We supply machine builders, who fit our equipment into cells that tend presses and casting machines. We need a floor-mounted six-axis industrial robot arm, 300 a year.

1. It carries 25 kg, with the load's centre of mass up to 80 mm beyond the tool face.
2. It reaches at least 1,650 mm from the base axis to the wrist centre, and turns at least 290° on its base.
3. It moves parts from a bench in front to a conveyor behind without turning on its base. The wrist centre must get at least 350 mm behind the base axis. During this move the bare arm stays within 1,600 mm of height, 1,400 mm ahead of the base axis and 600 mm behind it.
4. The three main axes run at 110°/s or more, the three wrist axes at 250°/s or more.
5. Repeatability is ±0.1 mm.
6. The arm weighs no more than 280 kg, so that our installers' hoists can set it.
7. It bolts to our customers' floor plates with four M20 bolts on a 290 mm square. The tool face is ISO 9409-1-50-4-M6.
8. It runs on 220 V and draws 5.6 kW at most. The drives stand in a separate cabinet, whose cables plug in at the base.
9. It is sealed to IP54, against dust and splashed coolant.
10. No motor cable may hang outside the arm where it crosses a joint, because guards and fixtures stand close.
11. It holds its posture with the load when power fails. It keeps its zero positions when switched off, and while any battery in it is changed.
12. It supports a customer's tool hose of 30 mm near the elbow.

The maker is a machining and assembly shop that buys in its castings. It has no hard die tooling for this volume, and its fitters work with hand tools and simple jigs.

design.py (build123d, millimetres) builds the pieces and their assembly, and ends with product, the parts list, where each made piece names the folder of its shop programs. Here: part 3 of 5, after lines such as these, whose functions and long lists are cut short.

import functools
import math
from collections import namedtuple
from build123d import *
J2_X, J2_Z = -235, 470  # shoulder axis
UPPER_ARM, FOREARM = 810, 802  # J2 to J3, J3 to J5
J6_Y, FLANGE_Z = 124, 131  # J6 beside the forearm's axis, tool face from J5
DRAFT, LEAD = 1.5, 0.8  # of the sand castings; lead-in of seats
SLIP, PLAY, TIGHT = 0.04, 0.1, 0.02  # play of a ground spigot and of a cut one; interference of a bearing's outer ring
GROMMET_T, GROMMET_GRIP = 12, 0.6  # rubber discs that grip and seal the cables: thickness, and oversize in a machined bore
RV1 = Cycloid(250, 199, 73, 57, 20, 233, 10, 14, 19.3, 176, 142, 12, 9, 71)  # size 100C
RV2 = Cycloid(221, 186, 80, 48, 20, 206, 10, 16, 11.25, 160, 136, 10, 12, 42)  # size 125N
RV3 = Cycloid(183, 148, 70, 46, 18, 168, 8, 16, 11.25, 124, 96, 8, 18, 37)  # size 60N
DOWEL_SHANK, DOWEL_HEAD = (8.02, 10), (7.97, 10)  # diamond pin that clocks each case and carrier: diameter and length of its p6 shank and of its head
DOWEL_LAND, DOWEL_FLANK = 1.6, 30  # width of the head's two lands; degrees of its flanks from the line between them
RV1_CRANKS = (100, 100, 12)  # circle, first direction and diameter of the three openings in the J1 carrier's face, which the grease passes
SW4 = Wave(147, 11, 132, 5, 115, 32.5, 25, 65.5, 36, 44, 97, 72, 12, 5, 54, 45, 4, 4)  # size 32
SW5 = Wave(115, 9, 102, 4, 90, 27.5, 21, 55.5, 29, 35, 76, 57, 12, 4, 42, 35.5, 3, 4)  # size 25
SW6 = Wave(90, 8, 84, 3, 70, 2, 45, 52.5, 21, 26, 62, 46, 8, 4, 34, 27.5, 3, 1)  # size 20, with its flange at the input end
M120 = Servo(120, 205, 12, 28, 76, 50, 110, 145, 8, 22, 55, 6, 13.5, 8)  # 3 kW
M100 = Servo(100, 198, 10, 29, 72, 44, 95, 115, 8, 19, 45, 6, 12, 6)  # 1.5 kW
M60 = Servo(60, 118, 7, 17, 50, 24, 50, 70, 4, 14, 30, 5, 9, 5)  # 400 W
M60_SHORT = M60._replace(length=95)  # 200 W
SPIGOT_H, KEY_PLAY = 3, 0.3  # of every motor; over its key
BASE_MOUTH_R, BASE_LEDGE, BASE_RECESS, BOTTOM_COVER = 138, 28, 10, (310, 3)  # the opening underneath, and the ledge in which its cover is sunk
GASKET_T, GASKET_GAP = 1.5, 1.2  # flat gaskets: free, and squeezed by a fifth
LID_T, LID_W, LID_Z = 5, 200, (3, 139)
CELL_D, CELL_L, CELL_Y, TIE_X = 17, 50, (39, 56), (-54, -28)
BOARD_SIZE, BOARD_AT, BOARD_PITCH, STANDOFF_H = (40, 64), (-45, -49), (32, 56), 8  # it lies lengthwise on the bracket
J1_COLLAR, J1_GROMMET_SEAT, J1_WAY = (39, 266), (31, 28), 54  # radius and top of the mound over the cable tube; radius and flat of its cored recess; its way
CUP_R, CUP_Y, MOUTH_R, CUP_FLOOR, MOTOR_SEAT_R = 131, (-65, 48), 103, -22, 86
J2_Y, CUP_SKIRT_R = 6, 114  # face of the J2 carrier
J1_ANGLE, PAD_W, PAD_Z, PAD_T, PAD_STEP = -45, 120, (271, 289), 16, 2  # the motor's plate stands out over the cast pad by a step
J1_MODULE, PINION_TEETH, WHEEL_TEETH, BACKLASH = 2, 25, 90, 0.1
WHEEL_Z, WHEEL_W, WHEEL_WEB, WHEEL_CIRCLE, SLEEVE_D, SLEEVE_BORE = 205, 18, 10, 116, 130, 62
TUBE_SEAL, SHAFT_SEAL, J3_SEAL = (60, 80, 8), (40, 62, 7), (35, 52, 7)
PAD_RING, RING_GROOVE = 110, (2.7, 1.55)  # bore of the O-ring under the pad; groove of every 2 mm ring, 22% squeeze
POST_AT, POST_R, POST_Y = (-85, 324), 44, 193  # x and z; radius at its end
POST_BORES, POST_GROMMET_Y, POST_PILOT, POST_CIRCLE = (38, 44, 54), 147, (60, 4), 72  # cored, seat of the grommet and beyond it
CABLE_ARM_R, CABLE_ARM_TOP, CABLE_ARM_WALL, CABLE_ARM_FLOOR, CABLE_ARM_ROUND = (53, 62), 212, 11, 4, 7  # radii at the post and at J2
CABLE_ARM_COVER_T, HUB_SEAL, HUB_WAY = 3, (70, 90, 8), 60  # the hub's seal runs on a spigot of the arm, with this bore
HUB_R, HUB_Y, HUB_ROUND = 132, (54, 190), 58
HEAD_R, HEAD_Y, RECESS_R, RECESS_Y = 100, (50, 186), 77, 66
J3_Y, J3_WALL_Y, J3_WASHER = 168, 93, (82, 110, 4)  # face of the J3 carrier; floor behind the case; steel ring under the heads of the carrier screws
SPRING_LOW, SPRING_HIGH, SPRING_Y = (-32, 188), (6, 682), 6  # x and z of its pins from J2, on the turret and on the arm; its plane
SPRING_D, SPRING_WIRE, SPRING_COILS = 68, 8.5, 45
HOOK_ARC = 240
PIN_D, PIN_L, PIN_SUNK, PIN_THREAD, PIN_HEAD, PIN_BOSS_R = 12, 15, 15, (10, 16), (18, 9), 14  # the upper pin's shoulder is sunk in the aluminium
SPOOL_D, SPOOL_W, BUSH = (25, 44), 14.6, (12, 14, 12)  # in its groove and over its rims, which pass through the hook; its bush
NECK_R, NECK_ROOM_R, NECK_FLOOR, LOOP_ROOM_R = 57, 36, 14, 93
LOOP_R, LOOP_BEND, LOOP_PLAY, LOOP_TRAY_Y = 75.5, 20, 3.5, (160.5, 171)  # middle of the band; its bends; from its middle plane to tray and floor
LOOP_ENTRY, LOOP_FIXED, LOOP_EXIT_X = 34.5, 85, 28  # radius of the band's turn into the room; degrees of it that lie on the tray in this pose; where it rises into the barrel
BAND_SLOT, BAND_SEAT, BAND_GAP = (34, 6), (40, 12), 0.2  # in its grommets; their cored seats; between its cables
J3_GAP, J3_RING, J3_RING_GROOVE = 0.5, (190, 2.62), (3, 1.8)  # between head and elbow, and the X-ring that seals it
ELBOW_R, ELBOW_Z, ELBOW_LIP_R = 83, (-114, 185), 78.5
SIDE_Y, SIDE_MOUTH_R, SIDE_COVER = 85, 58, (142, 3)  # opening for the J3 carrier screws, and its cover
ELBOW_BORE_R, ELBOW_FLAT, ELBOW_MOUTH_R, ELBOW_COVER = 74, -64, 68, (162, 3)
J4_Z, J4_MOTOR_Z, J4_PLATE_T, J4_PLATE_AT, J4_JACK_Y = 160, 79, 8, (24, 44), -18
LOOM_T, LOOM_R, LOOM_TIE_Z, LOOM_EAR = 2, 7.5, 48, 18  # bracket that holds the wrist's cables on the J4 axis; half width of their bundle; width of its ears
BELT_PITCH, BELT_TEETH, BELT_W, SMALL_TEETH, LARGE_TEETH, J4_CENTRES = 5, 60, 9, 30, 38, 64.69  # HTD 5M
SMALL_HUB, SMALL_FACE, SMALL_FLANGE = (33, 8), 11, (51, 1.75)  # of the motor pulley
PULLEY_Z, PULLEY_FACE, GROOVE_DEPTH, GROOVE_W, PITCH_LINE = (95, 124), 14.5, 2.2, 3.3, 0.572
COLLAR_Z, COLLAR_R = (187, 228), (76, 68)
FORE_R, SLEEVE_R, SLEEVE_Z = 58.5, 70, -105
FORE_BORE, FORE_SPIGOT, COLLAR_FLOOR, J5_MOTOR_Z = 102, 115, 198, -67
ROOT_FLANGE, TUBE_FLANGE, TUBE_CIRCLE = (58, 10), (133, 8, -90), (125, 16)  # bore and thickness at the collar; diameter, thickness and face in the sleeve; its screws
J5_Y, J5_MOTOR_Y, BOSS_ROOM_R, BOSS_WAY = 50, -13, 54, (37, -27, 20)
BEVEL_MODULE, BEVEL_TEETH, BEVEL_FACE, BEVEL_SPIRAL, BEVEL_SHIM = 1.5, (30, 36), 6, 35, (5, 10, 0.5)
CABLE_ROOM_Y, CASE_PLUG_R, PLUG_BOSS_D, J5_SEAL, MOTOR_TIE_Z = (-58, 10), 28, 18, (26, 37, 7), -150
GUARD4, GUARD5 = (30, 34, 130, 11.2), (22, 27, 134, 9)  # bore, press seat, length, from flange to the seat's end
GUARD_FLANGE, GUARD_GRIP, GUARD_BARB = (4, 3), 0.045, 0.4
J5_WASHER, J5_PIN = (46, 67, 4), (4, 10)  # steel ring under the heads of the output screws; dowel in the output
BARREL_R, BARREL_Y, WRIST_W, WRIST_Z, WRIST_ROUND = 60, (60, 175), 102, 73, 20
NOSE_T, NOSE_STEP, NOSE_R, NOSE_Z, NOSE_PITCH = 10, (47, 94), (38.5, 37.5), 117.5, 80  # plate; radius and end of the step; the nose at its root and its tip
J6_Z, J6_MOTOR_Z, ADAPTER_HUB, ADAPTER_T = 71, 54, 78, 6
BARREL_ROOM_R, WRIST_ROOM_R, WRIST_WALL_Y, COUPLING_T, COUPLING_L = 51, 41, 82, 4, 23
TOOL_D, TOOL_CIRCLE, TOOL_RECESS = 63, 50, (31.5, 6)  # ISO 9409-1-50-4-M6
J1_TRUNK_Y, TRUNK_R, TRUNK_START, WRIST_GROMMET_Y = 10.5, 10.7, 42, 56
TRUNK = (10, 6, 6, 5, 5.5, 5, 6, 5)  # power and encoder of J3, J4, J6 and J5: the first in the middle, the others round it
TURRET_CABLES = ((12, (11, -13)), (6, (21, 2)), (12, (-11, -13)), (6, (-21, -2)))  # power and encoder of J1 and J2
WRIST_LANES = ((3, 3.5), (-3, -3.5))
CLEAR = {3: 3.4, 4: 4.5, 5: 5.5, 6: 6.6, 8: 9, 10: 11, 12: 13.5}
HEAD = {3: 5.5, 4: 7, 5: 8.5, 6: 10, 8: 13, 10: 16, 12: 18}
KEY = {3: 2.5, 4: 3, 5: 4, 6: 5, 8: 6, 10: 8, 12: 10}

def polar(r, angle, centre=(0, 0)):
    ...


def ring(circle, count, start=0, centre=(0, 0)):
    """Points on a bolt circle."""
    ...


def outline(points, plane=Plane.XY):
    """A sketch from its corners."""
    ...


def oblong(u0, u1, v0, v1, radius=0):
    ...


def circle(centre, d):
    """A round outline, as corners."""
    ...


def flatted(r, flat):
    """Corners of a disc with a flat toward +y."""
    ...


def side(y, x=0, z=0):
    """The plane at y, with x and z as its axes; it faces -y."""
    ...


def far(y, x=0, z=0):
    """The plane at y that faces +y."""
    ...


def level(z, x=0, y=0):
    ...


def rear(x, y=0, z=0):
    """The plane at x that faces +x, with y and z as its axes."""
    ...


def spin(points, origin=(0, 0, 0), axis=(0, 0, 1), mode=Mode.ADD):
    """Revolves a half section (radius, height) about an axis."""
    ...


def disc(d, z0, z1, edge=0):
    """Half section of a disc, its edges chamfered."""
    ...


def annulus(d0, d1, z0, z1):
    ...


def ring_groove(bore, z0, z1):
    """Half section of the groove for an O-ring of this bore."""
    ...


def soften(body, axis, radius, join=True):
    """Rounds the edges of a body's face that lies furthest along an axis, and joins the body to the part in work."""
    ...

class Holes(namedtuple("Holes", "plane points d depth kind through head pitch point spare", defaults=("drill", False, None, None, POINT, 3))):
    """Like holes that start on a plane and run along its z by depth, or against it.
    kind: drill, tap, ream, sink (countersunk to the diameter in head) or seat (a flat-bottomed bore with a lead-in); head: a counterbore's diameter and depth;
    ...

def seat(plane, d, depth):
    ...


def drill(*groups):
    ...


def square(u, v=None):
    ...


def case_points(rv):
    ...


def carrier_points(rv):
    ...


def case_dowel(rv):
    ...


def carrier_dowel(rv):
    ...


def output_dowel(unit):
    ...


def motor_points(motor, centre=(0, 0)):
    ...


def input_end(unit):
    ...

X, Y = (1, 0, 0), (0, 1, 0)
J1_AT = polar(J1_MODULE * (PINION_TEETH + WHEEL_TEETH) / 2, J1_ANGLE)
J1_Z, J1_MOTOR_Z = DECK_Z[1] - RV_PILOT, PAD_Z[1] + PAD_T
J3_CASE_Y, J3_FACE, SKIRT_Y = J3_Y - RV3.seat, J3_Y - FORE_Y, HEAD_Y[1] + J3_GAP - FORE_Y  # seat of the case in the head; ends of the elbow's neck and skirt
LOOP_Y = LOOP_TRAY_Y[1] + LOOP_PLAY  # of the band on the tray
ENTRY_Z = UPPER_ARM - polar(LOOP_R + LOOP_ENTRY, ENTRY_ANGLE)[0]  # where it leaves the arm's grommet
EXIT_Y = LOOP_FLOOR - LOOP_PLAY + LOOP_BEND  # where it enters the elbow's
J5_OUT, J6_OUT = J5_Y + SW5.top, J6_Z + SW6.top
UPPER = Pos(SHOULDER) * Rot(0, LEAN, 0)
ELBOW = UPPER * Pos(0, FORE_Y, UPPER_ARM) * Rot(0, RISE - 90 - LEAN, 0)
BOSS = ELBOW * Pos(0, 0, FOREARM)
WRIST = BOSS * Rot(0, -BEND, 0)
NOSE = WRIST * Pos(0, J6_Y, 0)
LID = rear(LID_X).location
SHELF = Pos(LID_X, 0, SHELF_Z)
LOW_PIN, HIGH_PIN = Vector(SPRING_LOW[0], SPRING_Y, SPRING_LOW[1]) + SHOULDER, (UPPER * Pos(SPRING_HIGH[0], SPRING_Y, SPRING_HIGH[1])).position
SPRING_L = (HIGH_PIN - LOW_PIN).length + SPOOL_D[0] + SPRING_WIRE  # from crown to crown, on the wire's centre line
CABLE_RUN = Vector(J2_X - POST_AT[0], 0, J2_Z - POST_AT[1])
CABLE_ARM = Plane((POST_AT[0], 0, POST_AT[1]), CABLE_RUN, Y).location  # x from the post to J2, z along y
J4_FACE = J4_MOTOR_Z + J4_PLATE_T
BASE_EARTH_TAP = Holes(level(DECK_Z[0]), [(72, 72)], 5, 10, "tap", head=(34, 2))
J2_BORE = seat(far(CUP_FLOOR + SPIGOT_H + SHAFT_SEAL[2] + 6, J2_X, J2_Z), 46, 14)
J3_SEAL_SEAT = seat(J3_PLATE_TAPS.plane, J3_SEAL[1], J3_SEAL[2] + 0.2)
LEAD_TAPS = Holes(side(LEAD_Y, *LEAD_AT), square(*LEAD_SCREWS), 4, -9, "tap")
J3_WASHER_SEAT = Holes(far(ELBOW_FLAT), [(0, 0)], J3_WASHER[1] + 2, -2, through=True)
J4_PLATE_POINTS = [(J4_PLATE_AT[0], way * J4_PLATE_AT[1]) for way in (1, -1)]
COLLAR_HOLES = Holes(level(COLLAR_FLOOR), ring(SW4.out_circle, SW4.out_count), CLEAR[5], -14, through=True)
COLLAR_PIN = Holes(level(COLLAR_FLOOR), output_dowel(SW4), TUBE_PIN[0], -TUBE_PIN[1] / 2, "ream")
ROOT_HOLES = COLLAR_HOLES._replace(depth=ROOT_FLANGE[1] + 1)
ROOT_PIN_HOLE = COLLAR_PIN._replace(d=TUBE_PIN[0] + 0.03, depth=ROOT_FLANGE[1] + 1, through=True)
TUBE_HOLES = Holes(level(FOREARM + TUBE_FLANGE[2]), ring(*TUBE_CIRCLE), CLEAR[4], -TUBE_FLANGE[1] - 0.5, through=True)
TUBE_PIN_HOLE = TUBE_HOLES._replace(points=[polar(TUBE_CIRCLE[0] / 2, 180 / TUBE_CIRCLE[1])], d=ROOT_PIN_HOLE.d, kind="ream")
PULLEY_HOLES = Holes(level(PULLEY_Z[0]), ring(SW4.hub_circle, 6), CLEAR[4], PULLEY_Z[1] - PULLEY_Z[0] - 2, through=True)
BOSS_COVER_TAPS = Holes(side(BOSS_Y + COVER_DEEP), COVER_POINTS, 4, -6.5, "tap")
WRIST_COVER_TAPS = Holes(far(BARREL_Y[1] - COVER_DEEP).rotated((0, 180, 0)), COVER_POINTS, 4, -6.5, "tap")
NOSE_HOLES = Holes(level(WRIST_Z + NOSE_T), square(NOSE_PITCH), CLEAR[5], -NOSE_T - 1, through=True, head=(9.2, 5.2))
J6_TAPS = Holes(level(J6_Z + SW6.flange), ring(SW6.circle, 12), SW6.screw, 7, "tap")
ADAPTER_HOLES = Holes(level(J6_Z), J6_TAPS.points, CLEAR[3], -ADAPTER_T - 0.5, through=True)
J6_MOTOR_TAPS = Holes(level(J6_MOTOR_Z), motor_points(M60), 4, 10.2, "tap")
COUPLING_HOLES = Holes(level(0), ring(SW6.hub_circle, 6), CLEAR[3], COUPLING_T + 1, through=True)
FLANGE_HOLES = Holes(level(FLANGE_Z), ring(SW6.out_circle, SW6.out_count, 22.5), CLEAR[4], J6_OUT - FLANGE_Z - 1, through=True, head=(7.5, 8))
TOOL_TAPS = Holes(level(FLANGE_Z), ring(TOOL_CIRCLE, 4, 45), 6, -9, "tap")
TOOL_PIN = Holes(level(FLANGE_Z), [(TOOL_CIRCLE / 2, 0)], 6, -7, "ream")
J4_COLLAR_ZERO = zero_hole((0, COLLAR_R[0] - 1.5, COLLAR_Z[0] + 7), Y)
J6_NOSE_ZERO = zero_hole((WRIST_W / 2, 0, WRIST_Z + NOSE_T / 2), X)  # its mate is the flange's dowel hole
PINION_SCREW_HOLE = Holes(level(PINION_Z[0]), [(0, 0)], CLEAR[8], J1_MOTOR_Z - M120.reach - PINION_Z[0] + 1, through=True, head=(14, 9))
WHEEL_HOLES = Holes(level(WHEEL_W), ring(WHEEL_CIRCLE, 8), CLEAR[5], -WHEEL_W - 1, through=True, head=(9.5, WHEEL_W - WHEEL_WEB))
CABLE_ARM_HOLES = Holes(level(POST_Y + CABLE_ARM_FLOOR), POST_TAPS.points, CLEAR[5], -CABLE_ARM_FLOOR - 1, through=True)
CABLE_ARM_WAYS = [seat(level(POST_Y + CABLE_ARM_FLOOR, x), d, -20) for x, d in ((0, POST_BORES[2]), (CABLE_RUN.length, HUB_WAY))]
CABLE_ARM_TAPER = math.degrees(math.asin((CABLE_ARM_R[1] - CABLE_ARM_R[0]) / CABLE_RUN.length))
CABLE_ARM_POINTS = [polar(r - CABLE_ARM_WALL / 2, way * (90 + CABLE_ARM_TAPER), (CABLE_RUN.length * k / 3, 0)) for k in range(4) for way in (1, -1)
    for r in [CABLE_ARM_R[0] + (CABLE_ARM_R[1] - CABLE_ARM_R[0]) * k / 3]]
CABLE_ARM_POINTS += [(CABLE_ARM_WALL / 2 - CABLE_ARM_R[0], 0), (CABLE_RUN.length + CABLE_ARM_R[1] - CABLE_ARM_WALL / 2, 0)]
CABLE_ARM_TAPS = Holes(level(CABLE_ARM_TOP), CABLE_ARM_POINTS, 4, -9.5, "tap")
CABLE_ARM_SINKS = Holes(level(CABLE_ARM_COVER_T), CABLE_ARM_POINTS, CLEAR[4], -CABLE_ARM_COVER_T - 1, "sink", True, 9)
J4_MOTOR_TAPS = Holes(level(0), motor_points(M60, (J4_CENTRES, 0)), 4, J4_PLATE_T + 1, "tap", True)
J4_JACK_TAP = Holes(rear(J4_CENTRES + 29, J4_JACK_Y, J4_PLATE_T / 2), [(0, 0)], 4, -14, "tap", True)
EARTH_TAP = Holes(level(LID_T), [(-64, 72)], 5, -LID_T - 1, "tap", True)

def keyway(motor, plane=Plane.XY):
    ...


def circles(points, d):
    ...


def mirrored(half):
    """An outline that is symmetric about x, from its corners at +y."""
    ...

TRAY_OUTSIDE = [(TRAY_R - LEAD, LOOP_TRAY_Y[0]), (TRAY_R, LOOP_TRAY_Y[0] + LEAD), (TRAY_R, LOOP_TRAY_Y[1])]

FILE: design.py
TRAY_INSIDE = [(RV3.carrier / 2 + 2, LOOP_TRAY_Y[0]), (RV3.carrier / 2 + 2, J3_Y + 1), (NECK_R + 1, J3_Y + 1), (NECK_R + 1, LOOP_TRAY_Y[1])]
TRAY_TAPS = Holes(level(LOOP_TRAY_Y[1]), ring(RV3.body - 10, 3), 5, LOOP_TRAY_Y[0] - LOOP_TRAY_Y[1] - 1, "tap", True)  # screws that bear on the case jack it out


def make_band_tray():
    """The band rolls on it, clear of the J3 case screws"""
    with BuildPart() as tray:
        spin(TRAY_OUTSIDE + TRAY_INSIDE[::-1])
        drill(TRAY_TAPS)
    return tray.part


def cable_arm_outline(inset=0):
    """Round the post and round J2, with straight flanks."""
    half = []
    for x, r, way in ((0, CABLE_ARM_R[0] - inset, -1), (CABLE_RUN.length, CABLE_ARM_R[1] - inset, 1)):
        half.append((x + way * r, r * math.tan(math.radians(45 + way * CABLE_ARM_TAPER / 2)), r))
    return mirrored(half[::-1])


CABLE_ARM_SPIGOTS = [(0, POST_PILOT[0] - PLAY, POST_Y - POST_PILOT[1] + 0.5), (CABLE_RUN.length, HUB_SEAL[0], HUB_Y[1] - HUB_SEAL[2] + 0.5)]  # x, diameter and end


@functools.cache
def cable_arm_body():
    with BuildPart() as arm:
        soften(extrude(outline(cable_arm_outline(), level(CABLE_ARM_TOP)), POST_Y - CABLE_ARM_TOP, taper=DRAFT, mode=Mode.PRIVATE), -Axis.Z, CABLE_ARM_ROUND)
        extrude(outline(cable_arm_outline(CABLE_ARM_WALL), level(CABLE_ARM_TOP)), POST_Y + CABLE_ARM_FLOOR - CABLE_ARM_TOP, taper=DRAFT, mode=Mode.SUBTRACT)
    return arm.part


def make_cable_arm():
    """It stands on the turret's post, and carries the cables to the J2 axis, where the hub's seal runs on its spigot"""
    with BuildPart() as arm:
        add(cable_arm_body())
        for x, d, end in CABLE_ARM_SPIGOTS:
            spin(disc(d, end, POST_Y + 2, LEAD), (x, 0, 0))
        drill(*CABLE_ARM_WAYS, CABLE_ARM_HOLES, CABLE_ARM_TAPS)
    return arm.part


def make_cable_arm_cover():
    with BuildPart() as cover:
        extrude(outline(cable_arm_outline()), CABLE_ARM_COVER_T)
        drill(CABLE_ARM_SINKS)
    return cover.part


def make_cable_arm_gasket():
    with BuildPart() as gasket:
        extrude(outline(cable_arm_outline()), GASKET_T)
        extrude([outline(cable_arm_outline(CABLE_ARM_WALL)), *circles(CABLE_ARM_POINTS, CLEAR[4])], GASKET_T, mode=Mode.SUBTRACT)
    return gasket.part

# The grommets go on the cables before the plugs do, and come out with the loom. Each is its outline and its holes
TRUNK_POINTS = [(0, 0), *ring(2 * TRUNK_R, len(TRUNK) - 1, TRUNK_START)]
J1_GROMMET = flatted(*(size + 1 for size in J1_GROMMET_SEAT)), [*((d, (x, y + J1_TRUNK_Y)) for d, (x, y) in zip(TRUNK, TRUNK_POINTS)), *TURRET_CABLES]
POST_GROMMET = circle((0, 0), POST_BORES[1] + GROMMET_GRIP), list(zip(TRUNK, TRUNK_POINTS))
WRIST_GROMMET = circle((0, 0), GUARD5[0] + GROMMET_GRIP), list(zip(TRUNK[4:6], WRIST_LANES))


def grommet(edge, holes):
    with BuildPart() as plug:
        extrude(outline(edge), GROMMET_T)
        extrude([face for d, point in holes for face in circles([point], d)], GROMMET_T, mode=Mode.SUBTRACT)
    return plug.part


def make_j1_grommet():
    return grommet(*J1_GROMMET)


def make_post_grommet():
    return grommet(*POST_GROMMET)


def make_band_grommet():
    """It is slit at one end to go on the band, and its seat squeezes it shut"""
    with BuildPart() as plug:
        extrude(outline([(u, v, 2) for u, v in square(*(size + 1 for size in BAND_SEAT))]), GROMMET_T)
        extrude(outline([(u, v, 2.4) for u, v in square(*BAND_SLOT)]), GROMMET_T, mode=Mode.SUBTRACT)
    return plug.part


def make_wrist_grommet():
    return grommet(*WRIST_GROMMET)


SPRING_R = (SPRING_D - SPRING_WIRE) / 2
SPRING_PITCH = (SPRING_L - 4 * SPRING_R) / SPRING_COILS


def make_balancer_spring():
    """A tension spring with a hook at each end, which pulls at every angle of J2. Valve-spring wire, stress-relieved and shot-peened."""
    coil = lambda turns: Vector(*polar(SPRING_R, 360 * turns), 2 * SPRING_R + SPRING_PITCH * turns)
    heading = lambda turns: (coil(turns + 0.001) - coil(turns - 0.001)).normalized()
    loop = Edge.make_three_point_arc(*((x, 0, SPRING_R - z) for x, z in (polar(SPRING_R, a) for a in (HOOK_ARC, 90, 0))))
    shank = Edge.make_line(loop @ 1, loop @ 1 + (0, 0, SPRING_R / 2))
    bend = Edge.make_spline([shank @ 1, coil(1 / 12)], [shank % 1, heading(1 / 12)])
    hook = [(edge @ (k / steps), edge % (k / steps)) for edge, steps in ((loop, 15), (shank, 4), (bend, 6)) for k in range(steps)]
    stations = [*hook, *((coil(k / 12), heading(k / 12)) for k in range(1, 12 * SPRING_COILS)),
        *((Vector(point.X, -point.Y, SPRING_L - point.Z), Vector(-way.X, way.Y, way.Z)) for point, way in hook[::-1])]
    sections, seam = [], Vector(Y)
    for point, way in stations:
        seam = (seam - way * seam.dot(way)).normalized()
        sections.append(Wire.make_circle(SPRING_WIRE / 2, Plane(point, seam, way)))
    half_turns = [Shell.make_loft(sections[k:k + 7]).face() for k in range(0, len(sections) - 1, 6)]
    with BuildPart() as spring:
        add(Solid(Shell([Face(sections[0]), *half_turns, Face(sections[-1])])))
        split(bisect_by=level(0), keep=Keep.TOP)  # it is drawn over its fitted length, which ends in the middle of each crown's wire
        split(bisect_by=level(SPRING_L), keep=Keep.BOTTOM)
    return spring.part


SPOOL_GROOVE = SPRING_WIRE / 2 + 0.5


def make_spring_spool():
    """The spring's eye: it carries the hook in its groove, and turns with it on a bush."""
    with BuildPart() as spool:
        spin(annulus(BUSH[1], SPOOL_D[1], -SPOOL_W / 2, SPOOL_W / 2))
        Torus(SPOOL_D[0] / 2 + SPOOL_GROOVE, SPOOL_GROOVE, mode=Mode.SUBTRACT)
        spin(annulus(SPOOL_D[0] + 2 * SPOOL_GROOVE, SPOOL_D[1], -SPOOL_GROOVE, SPOOL_GROOVE), mode=Mode.SUBTRACT)
    return spool.part


J4_PLATE_HALF = [(J4_CENTRES + 29, 31, 5), (50, 31, 4), (42, 53, 4), (9, 53, 4), (9, 35, 3), (24, 35, 4), (34, 22, 8)]
J4_PLATE_OUTLINE = [*J4_PLATE_HALF, *((x, -y, r) for x, y, r in J4_PLATE_HALF[::-1])]
J4_PLATE_HOLE = M60.spigot + 0.4
J4_SLOTS = [oblong(x - 7, x + 9, y - CLEAR[8] / 2, y + CLEAR[8] / 2, CLEAR[8] / 2 - 0.01) for x, y in J4_PLATE_POINTS]


def make_j4_motor_plate():
    with BuildPart() as plate:
        extrude(outline(J4_PLATE_OUTLINE), J4_PLATE_T)
        extrude([*map(outline, J4_SLOTS), *circles([(J4_CENTRES, 0)], J4_PLATE_HOLE)], J4_PLATE_T, mode=Mode.SUBTRACT)
        drill(J4_MOTOR_TAPS, J4_JACK_TAP)
    return plate.part


def pulley_r(teeth):
    return teeth * BELT_PITCH / (2 * math.pi) - PITCH_LINE


def grooves(teeth, z):
    r = pulley_r(teeth)
    groove = oblong(r - GROOVE_DEPTH, r + 4, -GROOVE_W / 2, GROOVE_W / 2, GROOVE_W / 2 - 0.01)
    return [outline(groove, level(z).rotated((0, 0, 360 * k / teeth))) for k in range(teeth)]


# Its teeth span the motor pulley's flanges, which guide the belt; a lead-in takes it into the slack loop
PULLEY_R = pulley_r(LARGE_TEETH)
PULLEY_OUTSIDE = [(PULLEY_R - 1.5, PULLEY_Z[0]), (PULLEY_R, PULLEY_Z[0] + 1.5), (PULLEY_R, PULLEY_Z[1] - 8), (32, PULLEY_Z[1] - 8), (32, PULLEY_Z[1])]
PULLEY_INSIDE = [(SW4.hub / 2 + 0.5, PULLEY_Z[1]), (SW4.hub / 2, PULLEY_Z[1] - 0.5), (SW4.hub / 2, J4_Z + input_end(SW4)), (SW4.bore / 2, J4_Z + input_end(SW4)),
    (SW4.bore / 2, PULLEY_Z[0])]


def make_j4_pulley():
    with BuildPart() as pulley:
        spin(PULLEY_OUTSIDE + PULLEY_INSIDE)
        extrude(grooves(LARGE_TEETH, PULLEY_Z[0]), PULLEY_FACE, mode=Mode.SUBTRACT)
        drill(PULLEY_HOLES)
    return pulley.part


J4_OUT = J4_Z + SW4.top
COLLAR_REAR = J4_OUT - SW4.proud + 1
COLLAR_OUTSIDE = [(56, COLLAR_REAR), (56, COLLAR_Z[0]), (COLLAR_R[0], COLLAR_Z[0]), (COLLAR_R[1], COLLAR_Z[1], 4)]
COLLAR_FRONT_BORE = [(FORE_SPIGOT / 2 + LEAD, COLLAR_Z[1]), (FORE_SPIGOT / 2, COLLAR_Z[1] - LEAD), (FORE_SPIGOT / 2, COLLAR_FLOOR),
    (GUARD4[1] / 2 + LEAD, COLLAR_FLOOR), (GUARD4[1] / 2, COLLAR_FLOOR - LEAD)]
COLLAR_REAR_BORE = [(GUARD4[1] / 2, J4_OUT + 2), (SW4.shaft / 2 + 1, J4_OUT + 2), (SW4.shaft / 2 + 1, J4_OUT), (SW4.out / 2, J4_OUT),
    (SW4.out / 2, COLLAR_REAR + LEAD), (SW4.out / 2 + LEAD, COLLAR_REAR)]


def make_forearm_collar():
    with BuildPart() as collar:
        spin(COLLAR_OUTSIDE + COLLAR_FRONT_BORE + COLLAR_REAR_BORE)
        drill(COLLAR_HOLES, COLLAR_PIN, J4_COLLAR_ZERO)
    return collar.part


TUBE_ENDS, TUBE_STEP = (COLLAR_FLOOR, FOREARM + TUBE_FLANGE[2]), COLLAR_Z[1] + 0.5
ROOT_R, FLANGE_R = (FORE_SPIGOT - PLAY) / 2, (TUBE_FLANGE[0] - PLAY) / 2
TUBE_ROOT = [(ROOT_R - LEAD, TUBE_ENDS[0]), (ROOT_R, TUBE_ENDS[0] + LEAD), (ROOT_R, TUBE_STEP), (FORE_R, TUBE_STEP)]
TUBE_TIP = [(FORE_R, TUBE_ENDS[1] - TUBE_FLANGE[1], 0.5), (FLANGE_R, TUBE_ENDS[1] - TUBE_FLANGE[1]), (FLANGE_R, TUBE_ENDS[1] - LEAD), (FLANGE_R - LEAD, TUBE_ENDS[1])]
ROOT_SEAT = (COLLAR_FLOOR + ROOT_FLANGE[1], SW4.out_circle / 2 + 5.5)  # z and outer radius of the face under the heads of the J4 output screws
TUBE_BORE = [(FORE_BORE / 2, TUBE_ENDS[1]), (FORE_BORE / 2, ROOT_SEAT[0] + 22, 20), (ROOT_SEAT[1], ROOT_SEAT[0] + 3)]


def make_forearm_tube():
    """Its root has an inner flange, which the J4 output screws hold with the collar; an outer flange at its tip lies in the sleeve of the wrist boss."""
    z, r = ROOT_SEAT
    with BuildPart() as tube:
        spin([(ROOT_FLANGE[0] / 2, TUBE_ENDS[0]), *TUBE_ROOT, *TUBE_TIP, *TUBE_BORE, (r, z), (ROOT_FLANGE[0] / 2, z)])
        drill(ROOT_HOLES, ROOT_PIN_HOLE, TUBE_HOLES, TUBE_PIN_HOLE)
    return tube.part


def j4_guard_profile():
    """Pressed in between its flange and a barb; the rest hangs free in the reducer's bore, and ends 23 behind the heads of the pulley's screws."""
    (bore, outside, length, neck), (rim, thick) = GUARD4, GUARD_FLANGE
    r = outside / 2
    grip, barb = r + GUARD_GRIP, r + GUARD_BARB
    return [(bore / 2 + 1, thick), (r + rim, thick), (r + rim, 0), (grip, 0), (grip, -neck), (barb, -neck), (barb, -neck - 0.5), (r - 0.2, -neck - 4),
        (r - 0.2, -length), (bore / 2 + 1.3, -length), (bore / 2, -length, 1.2), (bore / 2, thick - 1)]


def make_j4_guard_tube():
    with BuildPart() as guard:
        spin(j4_guard_profile())
    return guard.part


def j5_guard_profiles():
    """Outside from the free end, which runs in the gear case's seal; mouth at that end and at the flange."""
    (bore, outside, length, neck), (rim, thick) = GUARD5, GUARD_FLANGE
    r, tight, flange = J5_SEAL[0] / 2, outside / 2 + 0.025, outside / 2 + rim
    return ([(r - 0.7, -length), (r, 2 - length), (r, -neck - 2), (tight, -neck), (tight, 0), (flange, 0), (flange, thick)],
        [(bore / 2 + 0.7, -length), (bore / 2, 0.7 - length)], [(bore / 2 + 3, thick), (bore / 2, thick - 3)])


def make_j5_guard_tube():
    """It takes the J6 cables through the gear case"""
    outside, end_mouth, flange_mouth = j5_guard_profiles()
    with BuildPart() as guard:
        spin(outside + flange_mouth + end_mouth[::-1])
    return guard.part


NOSE_OUTLINE = oblong(-WRIST_W / 2, WRIST_W / 2, -WRIST_W / 2, WRIST_W / 2, WRIST_ROUND)
NOSE_BORE, NOSE_LIP = TOOL_D / 2 + 0.5, J6_OUT - SW6.proud + 0.3
NOSE_OUTSIDE = [(NOSE_BORE, NOSE_Z), (NOSE_R[1], NOSE_Z, 3), (NOSE_R[0], NOSE_STEP[1] + 1, 2), (*NOSE_STEP, 4), (NOSE_STEP[0], WRIST_Z + NOSE_T)]
NOSE_INSIDE = [(SW6.od / 2 + 0.1 + LEAD, WRIST_Z), (SW6.od / 2 + 0.1, WRIST_Z + LEAD), (SW6.od / 2 + 0.1, J6_Z + SW6.flange), (SW6.body / 2 + LEAD, J6_Z + SW6.flange),
    (SW6.body / 2, J6_Z + SW6.flange + LEAD), (SW6.body / 2, NOSE_LIP), (NOSE_BORE, NOSE_LIP)]


def make_wrist_nose():
    """It houses the J6 reducer, which is screwed into it from behind."""
    with BuildPart() as nose:
        extrude(outline(NOSE_OUTLINE, level(WRIST_Z)), NOSE_T)
        spin([(0, NOSE_Z), *NOSE_OUTSIDE[1:], (0, WRIST_Z + NOSE_T)])
        spin([(0, WRIST_Z), *NOSE_INSIDE, (NOSE_BORE, NOSE_Z), (0, NOSE_Z)], mode=Mode.SUBTRACT)
        drill(NOSE_HOLES, J6_TAPS, J6_NOSE_ZERO)
    return nose.part


ADAPTER_R = (SW6.od - PLAY) / 2
ADAPTER_OUTSIDE = [(ADAPTER_HUB / 2, J6_MOTOR_Z), (ADAPTER_HUB / 2, J6_Z - ADAPTER_T), (ADAPTER_R - 0.5, J6_Z - ADAPTER_T), (ADAPTER_R, J6_Z - ADAPTER_T + 0.5), (ADAPTER_R, J6_Z)]
ADAPTER_SEATS = [seat(level(J6_Z), SW6.body, -SW6.depth - 0.5), seat(level(J6_MOTOR_Z), M60.spigot, J6_Z - J6_MOTOR_Z)]


def make_j6_motor_adapter():
    """Its rim pilots the nose in the wrist body"""
    with BuildPart() as adapter:
        spin([(0, J6_MOTOR_Z), *ADAPTER_OUTSIDE, (0, J6_Z)])
        drill(*ADAPTER_SEATS, ADAPTER_HOLES, J6_MOTOR_TAPS)
    return adapter.part


COUPLING_PROFILE = [(SW6.hub / 2, 0), (SW6.hub / 2, COUPLING_T), ((SW6.bore - SLIP) / 2, COUPLING_T), ((SW6.bore - SLIP) / 2, COUPLING_L - LEAD),
    ((SW6.bore - SLIP) / 2 - LEAD, COUPLING_L)]
COUPLING_MOUTH = [(M60.shaft / 2 + 0.5, 0), (M60.shaft / 2, 0.5)]


def make_j6_coupling():
    with BuildPart() as hub:
        spin([*COUPLING_MOUTH[::-1], *COUPLING_PROFILE, (M60.shaft / 2, COUPLING_L)])
        extrude(keyway(M60), COUPLING_L, mode=Mode.SUBTRACT)
        drill(COUPLING_HOLES)
    return hub.part


FLANGE_SPIGOT = (SW6.shaft + 5 - SLIP) / 2  # in the recess of the J6 output
FLANGE_OUTSIDE = [(FLANGE_SPIGOT, J6_OUT - 0.8), (FLANGE_SPIGOT, J6_OUT), (TOOL_D / 2 - 0.5, J6_OUT), (TOOL_D / 2, J6_OUT + 0.5), (TOOL_D / 2, FLANGE_Z - 1),
    (TOOL_D / 2 - 1, FLANGE_Z)]
FLANGE_FRONT_BORE = [(TOOL_RECESS[0] / 2 + 0.5, FLANGE_Z), (TOOL_RECESS[0] / 2, FLANGE_Z - 0.5), (TOOL_RECESS[0] / 2, FLANGE_Z - TOOL_RECESS[1]),
    (0, FLANGE_Z - TOOL_RECESS[1])]
FLANGE_REAR_BORE = [(0, J6_OUT + 2), (SW6.shaft / 2 + 0.7, J6_OUT + 2), (SW6.shaft / 2 + 0.7, J6_OUT - 0.8)]


def make_tool_flange():  # ISO 9409-1-50-4-M6
    with BuildPart() as flange:
        spin(FLANGE_OUTSIDE + FLANGE_FRONT_BORE + FLANGE_REAR_BORE)
        drill(FLANGE_HOLES, TOOL_TAPS, TOOL_PIN)
    return flange.part


# Bought units
def plain(holes):
    """The same holes with flat ends, as bought parts are drawn."""
    extrude([Plane(mouth) * face for mouth in holes.mouths() for face in circles([(0, 0)], holes.d)], -abs(holes.depth), mode=Mode.SUBTRACT)


def threads(*groups):
    return [{"male": False, "d": h.d, "pitch": h.lead, "from": list(a.position), "to": list(b.position)} for h in groups
        for a, b in zip(h.mouths(), h.mouths(abs(h.depth)))]


def motor_plugs(motor):
    """Place and direction of the power and the encoder socket, in the motor's frame."""
    half, end = motor.frame / 2, motor.length - motor.cap_length
    if motor is M60_SHORT:
        return [(Vector(8 * way, -half - 3.3, J6_MOTOR_Z - 9 * way), Vector(way, 0, 0)) for way in (1, -1)]  # under the wrist's cover
    if motor is M60:
        return [(Vector(x, -half - 3.7, 34), Vector(0, 0, 1)) for x in (4, -4)]
    return [(Vector(0, half + 9, end - 36), Vector(0, 0, -1)), (Vector(14, motor.cap / 2 + 7, motor.length - 18), Vector(1, 0, 0))]


@functools.cache
def make_servo_case(motor):
    """Flange on z = 0, the shaft toward -z; brake and encoder are inside."""
    half, c, end = motor.frame / 2, motor.corner, motor.length - motor.cap_length
    octagon = lambda h: [p for a, b in ((1, 1), (-1, 1), (-1, -1), (1, -1)) for p in [(a * h, b * (h - c), 2), (a * (h - c), b * h, 2)][::a * b]]
    with BuildPart() as case:
        extrude(outline(oblong(-half, half, -half, half, half / 7)), motor.flange)
        extrude(outline(octagon(half)), end)
        spin([(0, end), (motor.cap / 2, end), (motor.cap / 2, motor.length, 3), (0, motor.length)])
        spin(disc(motor.spigot - SLIP, -SPIGOT_H, 1, 0.5))
        (power, _), (signal, _) = motor_plugs(motor)
        if motor is M60_SHORT:
            extrude([outline(oblong(signal.X, power.X, -half - 6.5, 1 - half, 1.5), level(plug.Z - 7)) for plug in (power, signal)], 14)
        elif motor is M60:
            extrude(outline(oblong(-11, 11, -half - 9, 1 - half, 2), level(power.Z)), -20)
        else:
            flute, head = motor.frame / 10, motor.frame / 15
            extrude([level(motor.flange) * face for face in circles(motor_points(motor), 2 * flute)], end, mode=Mode.SUBTRACT)
            for point in ring((motor.cap + motor.circle) / 2 - flute, 4, 45):  # tie screws of the rear shield
                spin(disc(head, end - 1, end + head / 2, 0.6), (*point, 0))
            extrude([level(end + 8) * face for face in circles(ring(motor.cap, 4, 45), 6)], motor.cap_length, mode=Mode.SUBTRACT)  # ways to the cap's screws
            extrude(outline(oblong(-18, 18, half - 1, power.Y + 9, 4), level(power.Z)), 34)
            extrude(outline(oblong(-signal.X, signal.X, motor.cap / 2 - 6, signal.Y + 7, 3), level(signal.Z - 12)), 24)
        spin(disc(motor.shaft + 0.2, -SPIGOT_H, end - 10), mode=Mode.SUBTRACT)
        spin(disc(motor.frame / 2 + 1, 19.9, end / 2 + 10.1), mode=Mode.SUBTRACT)
        plain(Holes(level(motor.flange), motor_points(motor), CLEAR[motor.screw], -motor.flange))
    return case.part


def shaft_tap(motor):
    return Holes(level(-motor.reach), [(0, 0)], motor.end_screw, 2.5 * motor.end_screw, "tap")


@functools.cache
def make_servo_shaft(motor):
    """With its rotor and its parallel key."""
    end = motor.length - motor.cap_length
    with BuildPart() as shaft:
        spin(disc(motor.shaft - 0.02, -motor.reach, end - 10.2, 0.5))
        spin(disc(motor.frame / 2, 20, end / 2 + 10))
        keyed = (-motor.reach + 10, -12) if motor.frame > M60.frame else (-motor.reach + 2, -8)
        extrude(outline(oblong(0, motor.key_top, -motor.key / 2 + 0.01, motor.key / 2 - 0.01), level(keyed[0])), keyed[1] - keyed[0])
        plain(shaft_tap(motor))
    return shaft.part


def carrier_taps(rv):
    return Holes(level(0), carrier_points(rv), rv.carrier_screw, 22, "tap")


def oring_sizes(rv):
    """Bores of the 2 mm rings in the carrier's face and in the case's flange."""
    return RV1_CRANKS[0] + RV1_CRANKS[2] + 4 if rv is RV1 else rv.hole + 8, rv.body + 3


GEAR_TIP = (6, 16)  # an input gear's teeth: so far under its shank, and so long
J2_GEAR_TIP, J3_GEAR_TIP = (SHAFT_SEAL[0] / 2 - GEAR_TIP[0], RV2.length - 2), (J3_SEAL[0] / 2 - GEAR_TIP[0], 32)  # their radius and end, from the carrier's face


def spur_gears(rv, tip, z):
    """The three that reach in to the input gear's tip; their teeth are drawn smooth"""
    return [level(z) * face for face in circles(ring(rv.hole + 2 * tip + 1, 3), rv.hole)]


@functools.cache
def make_cycloid_case(rv):
    """Pin ring with the cycloid discs and main bearings; the carrier's face lies on z = 0."""
    with BuildPart() as case:
        spin(disc(rv.body - SLIP, 8, rv.length, 1))
        spin(disc(rv.od, rv.seat - rv.flange, rv.seat, 1))
        spin(disc(rv.carrier + 0.2, 0, 30.1), mode=Mode.SUBTRACT)
        spin(disc(rv.hole, 0, rv.length), mode=Mode.SUBTRACT)
        if rv is RV2:
            extrude(spur_gears(rv, J2_GEAR_TIP[0], J2_GEAR_TIP[1] - 12), 10)
        if rv is RV3:
            spin(disc(100, 30, J3_GEAR_TIP[1] + 12.1), mode=Mode.SUBTRACT)
        spin(ring_groove(oring_sizes(rv)[1], rv.seat - RING_GROOVE[1], rv.seat), mode=Mode.SUBTRACT)
        plain(Holes(level(rv.seat), case_points(rv), CLEAR[rv.screw], -rv.flange))
        plain(Holes(level(rv.seat), case_dowel(rv), 8.03, -rv.flange))
    return case.part


@functools.cache
def make_cycloid_carrier(rv):
    with BuildPart() as carrier:
        spin(disc(rv.carrier - SLIP, 0, 30, 0.5))
        spin(disc(rv.hole, 0, 30), mode=Mode.SUBTRACT)
        spin(ring_groove(oring_sizes(rv)[0], 0, RING_GROOVE[1]), mode=Mode.SUBTRACT)
        plain(carrier_taps(rv))
        plain(Holes(level(0), carrier_dowel(rv), 8.03, 12))
        if rv is RV3:
            extrude(spur_gears(rv, J3_GEAR_TIP[0], J3_GEAR_TIP[1] + 12), -14.5)
        if rv is RV1:
            plain(Holes(level(0), ring(RV1_CRANKS[0], 3, RV1_CRANKS[1]), RV1_CRANKS[2], 30))
    return carrier.part


SLEEVE_TAPS = Holes(level(WHEEL_Z - J1_Z), WHEEL_HOLES.points, 5, -6.5, "tap")


def make_j1_input_sleeve():
    top = WHEEL_Z - J1_Z
    with BuildPart() as sleeve:
        spin([(SLEEVE_BORE / 2, 12), (RV1.hole / 2 - 0.1, 12), (RV1.hole / 2 - 0.1, RV1.length + 0.4), (SLEEVE_D / 2, RV1.length + 0.4), (SLEEVE_D / 2, top),
            ((RV1.hole - 1 - SLIP) / 2, top), ((RV1.hole - 1 - SLIP) / 2, top + 6), (SLEEVE_BORE / 2, top + 6)])
        plain(SLEEVE_TAPS)
    return sleeve.part


J2_GEAR_END, J3_GEAR_END = J2_Y + J2_GEAR_TIP[1] - CUP_FLOOR, J3_Y - J3_GEAR_TIP[1] - RECESS_Y  # from the motor's flange
J2_LAND, J3_LAND = J2_BORE.plane.origin.Y + 2 - CUP_FLOOR, J3_SEAL_SEAT.plane.origin.Y + J3_SEAL[2] + 1 - RECESS_Y


@functools.cache
def make_input_gear(motor, shank, land, end):
    """In its motor's frame. Past the seal's land it is waisted, and the grease flows along it; the fine teeth at its tip are drawn smooth"""
    with BuildPart() as gear:
        waist, tip, root = shank / 2 - 2.5, shank / 2 - GEAR_TIP[0], GEAR_TIP[1] - end
        spin([(0, -5), (shank / 2, -5), (shank / 2, -land), (waist, -land - 4), (waist, root + 4), (tip, root), (tip, -end), (0, -end)])
        spin(disc(motor.shaft, -motor.reach, 0), mode=Mode.SUBTRACT)
        extrude(keyway(motor), 8 - motor.reach, mode=Mode.SUBTRACT)
        spin(disc(CLEAR[motor.end_screw], -end, 0), mode=Mode.SUBTRACT)
    return gear.part


def output_taps(unit):
    return Holes(level(unit.top), ring(unit.out_circle, unit.out_count, 22.5 * (unit is SW6)), unit.out_screw, -1.5 * unit.out_screw, "tap")


def input_taps(unit):
    return Holes(level(input_end(unit)), ring(unit.hub_circle, 6), unit.hub_screw, 5, "tap")


def wave_levels(unit):
    """Where the output's ring starts, and the wave generator's two faces."""
    root = round(unit.top - unit.length / 3)
    return root, root - 17, root - 7


@functools.cache
def make_wave_housing(unit):
    """The flange seats on z = 0; the output looks up."""
    root, low, high = wave_levels(unit)
    with BuildPart() as case:
        spin(disc(unit.body - SLIP, -unit.depth, unit.top - unit.proud, LEAD))
        spin(disc(unit.od, 0, unit.flange))
        spin(disc(unit.out + 0.3, root - 0.2, unit.top), mode=Mode.SUBTRACT)
        spin(disc(unit.shaft + 0.3, -unit.depth, unit.top), mode=Mode.SUBTRACT)
        spin(disc(unit.hub + 6.3, low - 0.1, high + 0.1), mode=Mode.SUBTRACT)
        plain(Holes(level(unit.flange), ring(unit.circle, 12), CLEAR[unit.screw], -unit.flange))
    return case.part


@functools.cache
def make_wave_output(unit):
    with BuildPart() as out:
        spin(disc(unit.out - SLIP, wave_levels(unit)[0], unit.top, 0.5))
        spin(disc(unit.shaft + 0.3, 0, unit.top), mode=Mode.SUBTRACT)
        spin(disc(unit.shaft + 5, unit.top - 1, unit.top), mode=Mode.SUBTRACT)
        plain(output_taps(unit))
        if unit is SW5:
            plain(Holes(level(unit.top), output_dowel(unit), J5_PIN[0] + 0.03, -6))
    return out.part


@functools.cache
def make_wave_input(unit):
    low = input_end(unit)
    with BuildPart() as shaft:
        spin([(unit.bore / 2, low), ((unit.hub - SLIP) / 2, low), ((unit.hub - SLIP) / 2, -unit.depth - 0.4), (unit.shaft / 2, -unit.depth - 0.4),
            (unit.shaft / 2, unit.top + 1), (unit.bore / 2, unit.top + 1)])
        spin(annulus(unit.bore, unit.hub + 6, *wave_levels(unit)[1:]))  # wave generator
        plain(input_taps(unit))
    return shaft.part


def bevel_teeth(teeth, mate, hand):
    """Spiral bevel teeth about z, their cone's apex at the origin; gives the half section under them, toe first."""
    cone = math.atan(teeth / mate)
    reach, back = BEVEL_MODULE * teeth / 2 / math.sin(cone), BEVEL_MODULE * teeth / 2 / math.cos(cone)
    base, toe = back * math.cos(math.radians(20)), 1 - BEVEL_FACE / reach
    involute = lambda r: math.tan(math.acos(base / r)) - math.acos(base / r)
    half = lambda h: ((math.pi * BEVEL_MODULE / 2 - BACKLASH) / 2 / back + involute(back) - involute(max(back + h, base))) * (back + h)
    section = lambda h, k: (k * (reach * math.sin(cone) + h * math.cos(cone)), k * (reach * math.cos(cone) - h * math.sin(cone)))
    flank = [BEVEL_MODULE * h for h in (-1.5, -0.7, 0, 0.5, 1)]
    twist = lambda k: Rot(0, 0, hand * math.degrees(math.tan(math.radians(BEVEL_SPIRAL)) * math.log(k) / math.sin(cone)))
    tooth = Solid.make_loft([twist(k) * Wire.make_polygon([(section(h, k)[0], way * k * half(h), section(h, k)[1]) for way in (1, -1) for h in flank[::way]])
        for k in (toe + 0.004, (toe + 1) / 2, 0.996)])
    return [Rot(0, 0, 360 * k / teeth) * tooth for k in range(teeth)], [section(-1.25 * BEVEL_MODULE, toe), section(-1.25 * BEVEL_MODULE, 1),
        section(-2 * BEVEL_MODULE, 1)]


BEVEL_BACK, BEVEL_WEB, BEVEL_HUB = J5_Y + input_end(SW5) - J5_MOTOR_Y, 6, (32, 61)  # from the apex
# The pinion is drawn against the shaft's end, on a shim that is chosen to set the backlash
BEVEL_FLOOR = -J5_MOTOR_Z - M60.reach - BEVEL_SHIM[2]
BEVEL_SCREW_SEAT = BEVEL_FLOOR - 9.5


def make_bevel_wheel():
    teeth, (toe, heel, back) = bevel_teeth(*BEVEL_TEETH[::-1], -1)
    with BuildPart() as wheel:
        spin([(SW5.bore / 2, BEVEL_BACK - BEVEL_WEB), (toe[0] + 0.2, BEVEL_BACK - BEVEL_WEB), (toe[0] - 0.4, toe[1] + 0.4), toe, heel, back,
            (back[0], BEVEL_BACK + 3), (SW5.hub / 2, BEVEL_BACK + 3), (SW5.hub / 2, BEVEL_BACK), (SW5.bore / 2, BEVEL_BACK)])
        add(teeth)
        plain(Holes(level(BEVEL_BACK), ring(SW5.hub_circle, 6), CLEAR[3], -BEVEL_WEB))
    return wheel.part


def make_bevel_pinion():
    teeth, (toe, heel, back) = bevel_teeth(*BEVEL_TEETH, 1)
    with BuildPart() as pinion:
        head, shank = HEAD[M60.end_screw] / 2 + 0.5, CLEAR[M60.end_screw] / 2
        spin([(head, toe[1] + 1), (toe[0] - 1.3, toe[1] + 1), toe, heel, back, (BEVEL_HUB[0] / 2, back[1] + 2), (BEVEL_HUB[0] / 2, BEVEL_HUB[1]),
            (M60.shaft / 2, BEVEL_HUB[1]), (M60.shaft / 2, BEVEL_FLOOR), (shank, BEVEL_FLOOR), (shank, BEVEL_SCREW_SEAT), (head, BEVEL_SCREW_SEAT)])
        add(teeth)
        extrude(keyway(M60, level(BEVEL_HUB[1])), BEVEL_FLOOR + 1 - BEVEL_HUB[1], mode=Mode.SUBTRACT)
    return pinion.part


SMALL_SET_TAP = Holes(rear(SMALL_HUB[0] / 2, z=SMALL_HUB[1] / 2), [(0, 0)], 5, -8, "tap")


def make_motor_pulley():
    (hub, foot), (flange, thick) = SMALL_HUB, SMALL_FLANGE
    top = foot + 2 * thick + SMALL_FACE
    with BuildPart() as pulley:
        spin(annulus(M60.shaft, 2 * pulley_r(SMALL_TEETH), foot, top))
        extrude(grooves(SMALL_TEETH, foot), top - foot, mode=Mode.SUBTRACT)
        for d, z0, z1 in ((hub, 0, foot), (flange, foot, foot + thick), (flange, top - thick, top)):
            spin(annulus(M60.shaft, d, z0, z1))
        extrude(keyway(M60), top, mode=Mode.SUBTRACT)
        plain(SMALL_SET_TAP)
    return pulley.part


def make_belt():
    """Round the large pulley at the origin and the small one on +x; its teeth lie in the grooves and aren't drawn"""
    big, small = pulley_r(LARGE_TEETH), pulley_r(SMALL_TEETH)
    turn = math.degrees(math.acos((big - small) / J4_CENTRES))

    def loop(h):
        a, b, c, d = polar(big + h, turn), polar(big + h, -turn), polar(small + h, -turn, (J4_CENTRES, 0)), polar(small + h, turn, (J4_CENTRES, 0))
        return Wire([Edge.make_three_point_arc(a, (-big - h, 0), b), Edge.make_line(b, c), Edge.make_three_point_arc(c, (J4_CENTRES + small + h, 0), d),
            Edge.make_line(d, a)])

    with BuildPart() as belt:
        extrude(Face(loop(1.74), [loop(0)]), BELT_W / 2, both=True)
    return belt.part


def hexagon(across, z):
    return outline(ring(across / math.cos(math.pi / 6), 6), level(z))

@functools.cache
def make_cap_screw(d, length):
    with BuildPart() as screw:
        spin([(0, -length), (d * 0.42, -length), (d / 2, d * 0.08 - length), (d / 2, 0), (HEAD[d] / 2, 0), (HEAD[d] / 2, d * 0.9), (HEAD[d] / 2 - d * 0.1, d), (0, d)])
        extrude(hexagon(KEY[d], d), -d * 0.55, mode=Mode.SUBTRACT)
    return screw.part


@functools.cache
def make_sunk_screw(d, length):
    with BuildPart() as screw:
        spin([(0, -length), (d * 0.42, -length), (d / 2, d * 0.08 - length), (d / 2, -0.62 * d), (1.12 * d, 0), (0, 0)])
        extrude(hexagon(KEY[d - 1], 0), -d * 0.45, mode=Mode.SUBTRACT)
    return screw.part


@functools.cache
def make_set_screw(d, length, key):
    with BuildPart() as screw:
        spin(disc(d, -length, 0, 0.4))
        extrude(hexagon(key, 0), -length / 2, mode=Mode.SUBTRACT)
    return screw.part


@functools.cache
def make_ring(bore, outside, width):
    """A bush or a bearing's ring."""
    with BuildPart() as part:
        spin([(*corner, min(0.6, (outside - bore) / 6)) for corner in annulus(bore, outside, 0, width)])
    return part.part


@functools.cache
def make_washer(bore, outside, thick):
    with BuildPart() as washer:
        spin(annulus(bore, outside, 0, thick))
    return washer.part


def bearing_rings(size):
    """The row of balls is drawn as a bead on the inner ring, which runs in the outer ring's groove"""
    bore, outside, width = size
    middle, ball = (bore + outside) / 2, (outside - bore) / 8
    with BuildPart() as inner:
        add(make_ring(bore, middle - 0.1, width))
        with Locations((0, 0, width / 2)):
            Torus(middle / 2, ball)
    with BuildPart() as outer:
        add(make_ring(middle + 0.1, outside, width))
        with Locations((0, 0, width / 2)):
            Torus(middle / 2, ball + 0.1, mode=Mode.SUBTRACT)
    return inner.part, outer.part


@functools.cache
def make_shaft_seal(bore, outside, width):
    with BuildPart() as seal:
        spin([(outside / 2, 0, 0.6), (outside / 2, width, 0.6), (outside / 2 - 2, width), (outside / 2 - 2, 2), (bore / 2 + 3, 2), (bore / 2 + 2.5, width - 1),
            (bore / 2, width - 2), (bore / 2 + 1, 0)])
    return seal.part


def lip_inward(frame, holes, size):
    """A shaft seal on the floor of its seat, its open side toward the grease behind it."""
    return on(frame, holes, abs(holes.depth) - size[2])[0] * Rot(180, 0, 0) * make_shaft_seal(*size)


@functools.cache
def make_oring(bore):
    with BuildPart() as oring:
        Torus(bore / 2 + 1, 1)
    return oring.part


@functools.cache
def make_dowel(d, length):
    with BuildPart() as dowel:
        spin(disc(d, 0, length, 0.6))
    return dowel.part


def make_diamond_dowel():
    """Its head bears on two lands, toward +y and -y, and is relieved along x"""
    (shank, sunk), (head, proud) = DOWEL_SHANK, DOWEL_HEAD
    top, land = sunk + proud, DOWEL_LAND / 2
    edge = math.sqrt((head / 2) ** 2 - land**2)
    flank = lambda y: (land + (edge - abs(y)) * math.tan(math.radians(DOWEL_FLANK)), y)
    relief = [flank(shank / 2), flank(0), flank(-shank / 2), (shank, -shank / 2), (shank, shank / 2)]
    with BuildPart() as dowel:
        spin([(0, 0), (shank / 2 - LEAD, 0), (shank / 2, LEAD), (shank / 2, sunk), (head / 2, sunk), (head / 2, top - LEAD), (head / 2 - LEAD, top), (0, top)])
        extrude([outline([(way * x, y) for x, y in relief], level(sunk)) for way in (1, -1)], proud, mode=Mode.SUBTRACT)
    return dowel.part


@functools.cache
def make_gland(d, bore, height):
    with BuildPart() as gland:
        spin([(0, -6), (d / 2, -6), (d / 2, 0), (d * 0.55, 0), (d * 0.55, height, d * 0.2), (0, height)])
        extrude(hexagon(d * 1.15 + 1, 0), height * 0.25)
        extrude(hexagon(d * 1.12 + 1, height * 0.4), height * 0.3)
        spin(disc(bore, -6, height), mode=Mode.SUBTRACT)
    return gland.part


def make_x_ring():
    """Its four lobes are drawn as one rounded section"""
    bore, cord = J3_RING
    with BuildPart() as seal:
        spin([(*corner, cord / 3) for corner in annulus(bore, bore + 2 * cord, -cord / 2, cord / 2)])
    return seal.part


def bends(corners, radii):
    """Start, heading there, end and heading there of the bend at each corner between the first and the last."""
    ways = [(b - a).normalized() for a, b in zip(corners, corners[1:])]
    reaches = [r * math.tan(math.radians(before.get_angle(after)) / 2) for r, before, after in zip(radii, ways, ways[1:])]
    return [(point - before * reach, before, point + after * reach, after) for point, reach, before, after in zip(corners[1:], reaches, ways, ways[1:])]


def make_shoulder_screw(length):
    (d, thread), (head, high) = PIN_THREAD, PIN_HEAD
    with BuildPart() as pin:
        spin([(0, -thread), (d / 2 - 1, -thread), (d / 2, 1 - thread), (d / 2, 0), ((PIN_D - SLIP) / 2, 0), ((PIN_D - SLIP) / 2, length), (head / 2, length),
            (head / 2, length + high, 2), (0, length + high)])
        extrude(hexagon(6, length + high), -5, mode=Mode.SUBTRACT)
    return pin.part


def make_eye_bolt():
    with BuildPart() as bolt:
        spin([(0, -27), (7, -27), (8, -26), (8, 0), (17.5, 0), (17.5, 5), (4, 12), (0, 12)])
        with Locations(Location((0, 0, 30.5), (90, 0, 0))):
            Torus(24.5, 7)
    return bolt.part


@functools.cache
def make_buffer(d, height, stud, length):
    with BuildPart() as buffer:
        spin([(0, -length), (stud / 2, -length), (stud / 2, 0), (d / 2, 0), (d / 2, height, d / 10), (0, height)])
    return buffer.part


def make_connector(size):
    (length, width), tall, half = size.cut, 29, size.pitch[0] / 2
    with BuildPart() as plug:
        extrude(outline(oblong(-half - 5, half + 5, -22.5, 22.5, 4)), 4)
        extrude(outline(oblong(5 - half, half - 5, -21.5, 21.5, 4)), tall)
        extrude(outline(oblong(1 - length / 2, length / 2 - 1, 0.5 - width / 2, width / 2 - 0.5, 2)), -LID_T - 8)
        extrude(outline(oblong(13 - half, half - 13, -15, 15, 2), level(tall)), -12, mode=Mode.SUBTRACT)
        for way in (1, -1):  # locking lever
            extrude(outline([(10 - half, 10, 4), (half - 10, 10, 4), (half - 18, tall + 4, 3), (18 - half, tall + 4, 3)], side(way * 22.5 + 1.5)), 3)
        plain(Holes(level(4), square(*size.pitch), CLEAR[4], -4))
    return plug.part


def make_cell():
    with BuildPart() as cell:
        spin(disc(CELL_D, -CELL_L / 2, CELL_L / 2, 0.6), axis=X)
    return cell.part


def make_cable_tie(y0, y1, z0, z1, low, high):
    """Round a section with these corner radii, its lock on top."""
    band = lambda t: [(y0 - t, z0 - t, low + t), (y1 + t, z0 - t, low + t), (y1 + t, z1 + t, high + t), (y0 - t, z1 + t, high + t)]
    lock = min(y0 + max(high + 2, 12), y1 - 9)
    with BuildPart() as tie:
        extrude(outline(band(1.2), rear(0)), 2.4, both=True)
        extrude(outline(band(0), rear(0)), 2.4, both=True, mode=Mode.SUBTRACT)
        extrude(outline(oblong(lock, lock + 7, z1 + 0.5, z1 + 5, 1), rear(0)), 3.5, both=True)
    return tie.part


def make_standoff():
    with BuildPart() as post:
        extrude(hexagon(5.5, 0), STANDOFF_H)
        spin(disc(3, 0, STANDOFF_H), mode=Mode.SUBTRACT)
    return post.part


def make_earth_tag():
    with BuildPart() as tag:
        extrude(outline(oblong(-5, 16, -5, 5, 4)), 1)
        spin(disc(5.3, 0, 1), mode=Mode.SUBTRACT)
    return tag.part


# Frames of the drive units
J1_UNIT, J2_UNIT, J2_UNIT_ON_ARM = Pos(0, 0, J1_Z), far(J2_Y, J2_X, J2_Z).location, UPPER * far(J2_Y).location
J3_UNIT, J3_UNIT_ON_ELBOW = UPPER * side(J3_Y, z=UPPER_ARM).location, ELBOW * side(J3_FACE).location
J4_UNIT, J5_UNIT, J5_UNIT_ON_WRIST, J6_UNIT = ELBOW * Pos(0, 0, J4_Z), BOSS * far(J5_Y).location, WRIST * far(J5_Y).location, NOSE * Pos(0, 0, J6_Z)
DOWN = (0, 0, -1)
J1_MOTOR, J2_MOTOR = Pos(*J1_AT, J1_MOTOR_Z), side(CUP_FLOOR, J2_X, J2_Z).location
J3_MOTOR = UPPER * Plane((0, RECESS_Y, UPPER_ARM), DOWN, (0, -1, 0)).location
J3_PLATE, J4_PLATE = UPPER * far(RECESS_Y, z=UPPER_ARM).location, ELBOW * Pos(0, 0, J4_MOTOR_Z)
J4_MOTOR = ELBOW * Plane((J4_CENTRES, 0, J4_MOTOR_Z), Y, DOWN).location
J5_MOTOR = BOSS * Plane((0, J5_MOTOR_Y, J5_MOTOR_Z), X, DOWN).location
J6_MOTOR = NOSE * Plane((0, 0, J6_MOTOR_Z), X, DOWN).location
J1_MESH, J1_PINION_TURN = Rot(0, 0, J1_ANGLE), Rot(0, 0, J1_ANGLE)  # a tooth of the wheel in a gap of the pinion
J1_WHEEL, J1_PINION = Pos(0, 0, WHEEL_Z) * J1_MESH, Pos(*J1_AT) * J1_PINION_TURN
SMALL_PULLEY = ELBOW * Plane((J4_CENTRES, 0, J4_FACE), Y, (0, 0, 1)).location
BEVEL_PINION = BOSS * Plane((0, J5_MOTOR_Y, 0), X, DOWN).location
BEVEL_WHEEL = BOSS * far(J5_MOTOR_Y).location
COUPLING = J6_UNIT * Pos(0, 0, input_end(SW6) - COUPLING_T)
ELBOW_LID = ELBOW * Pos(0, 0, ELBOW_Z[0] - GASKET_GAP - ELBOW_COVER[1])
COVERS = [frame * taps.plane.location * Pos(0, 0, GASKET_GAP) for frame, taps in ((BOSS, BOSS_COVER_TAPS), (WRIST, WRIST_COVER_TAPS))]
CABLE_ARM_COVER, SIDE_LID = CABLE_ARM * Pos(0, 0, CABLE_ARM_TOP + GASKET_GAP), ELBOW * far(SIDE_Y + GASKET_GAP).location
BOTTOM_LID = level(BASE_RECESS - GASKET_GAP).location * Rot(180, 0, 0)
J3_WASHER_RING = ELBOW * J3_WASHER_SEAT.plane.offset(J3_WASHER_SEAT.depth).location
MOTOR_TIE = BOSS * Plane((0, J5_MOTOR_Y, MOTOR_TIE_Z), (0, 0, 1), Y).location
UNDER = Pos(0, 0, -(GASKET_GAP + GASKET_T) / 2)  # a gasket, from the face that squeezes it
BOARD = SHELF * Pos(*BOARD_AT, STANDOFF_H) * Rot(0, 0, 90)
GLAND_PLATE, J5_WASHER_RING = UPPER * LEAD_TAPS.plane.location, WRIST * far(WRIST_WALL_Y).location
LOOM = ELBOW * Plane((-LOOM_R, 0, J4_MOTOR_Z), (0, 0, 1), X).location
SPOOLS = [far(SPRING_Y, pin.X, pin.Z).location for pin in (LOW_PIN, HIGH_PIN)]
POST_PLUG = Plane((POST_AT[0], POST_GROMMET_Y - GROMMET_T, POST_AT[1]), (0, 0, 1), Y).location
BAND_GROMMETS = [UPPER * level(ENTRY_Z - GROMMET_T, 0, LOOP_Y).location, ELBOW * Plane((LOOP_EXIT_X, EXIT_Y, -LOOP_R), DOWN, Y).location]
HERE = Location()


def on(frame, holes, sunk=0):
    """A place at each hole, for what goes into it."""
    return [frame * mouth for mouth in holes.mouths(holes.head[1] if holes.head and holes.kind == "drill" else sunk)]


def clocked(frame, holes):
    """The place of a diamond pin in its hole. Its lands lie along the bolt circle, so that it sets the angle and the spigot alone centres."""
    floor, outward = Plane(holes.mouths(DOWEL_SHANK[1])[0]), holes.mouths()[0].position - holes.plane.origin
    return frame * Plane(floor.origin, outward, floor.z_dir).location


END_SEATS = [*on(J1_PINION, PINION_SCREW_HOLE), *on(J2_MOTOR, shaft_tap(M120), M120.reach - J2_GEAR_END), *on(J3_MOTOR, shaft_tap(M100), M100.reach - J3_GEAR_END)]
EARTH_TAGS = [LID * Pos(*EARTH_TAP.points[0], -1), *on(HERE, BASE_EARTH_TAP, BASE_EARTH_TAP.head[1])]
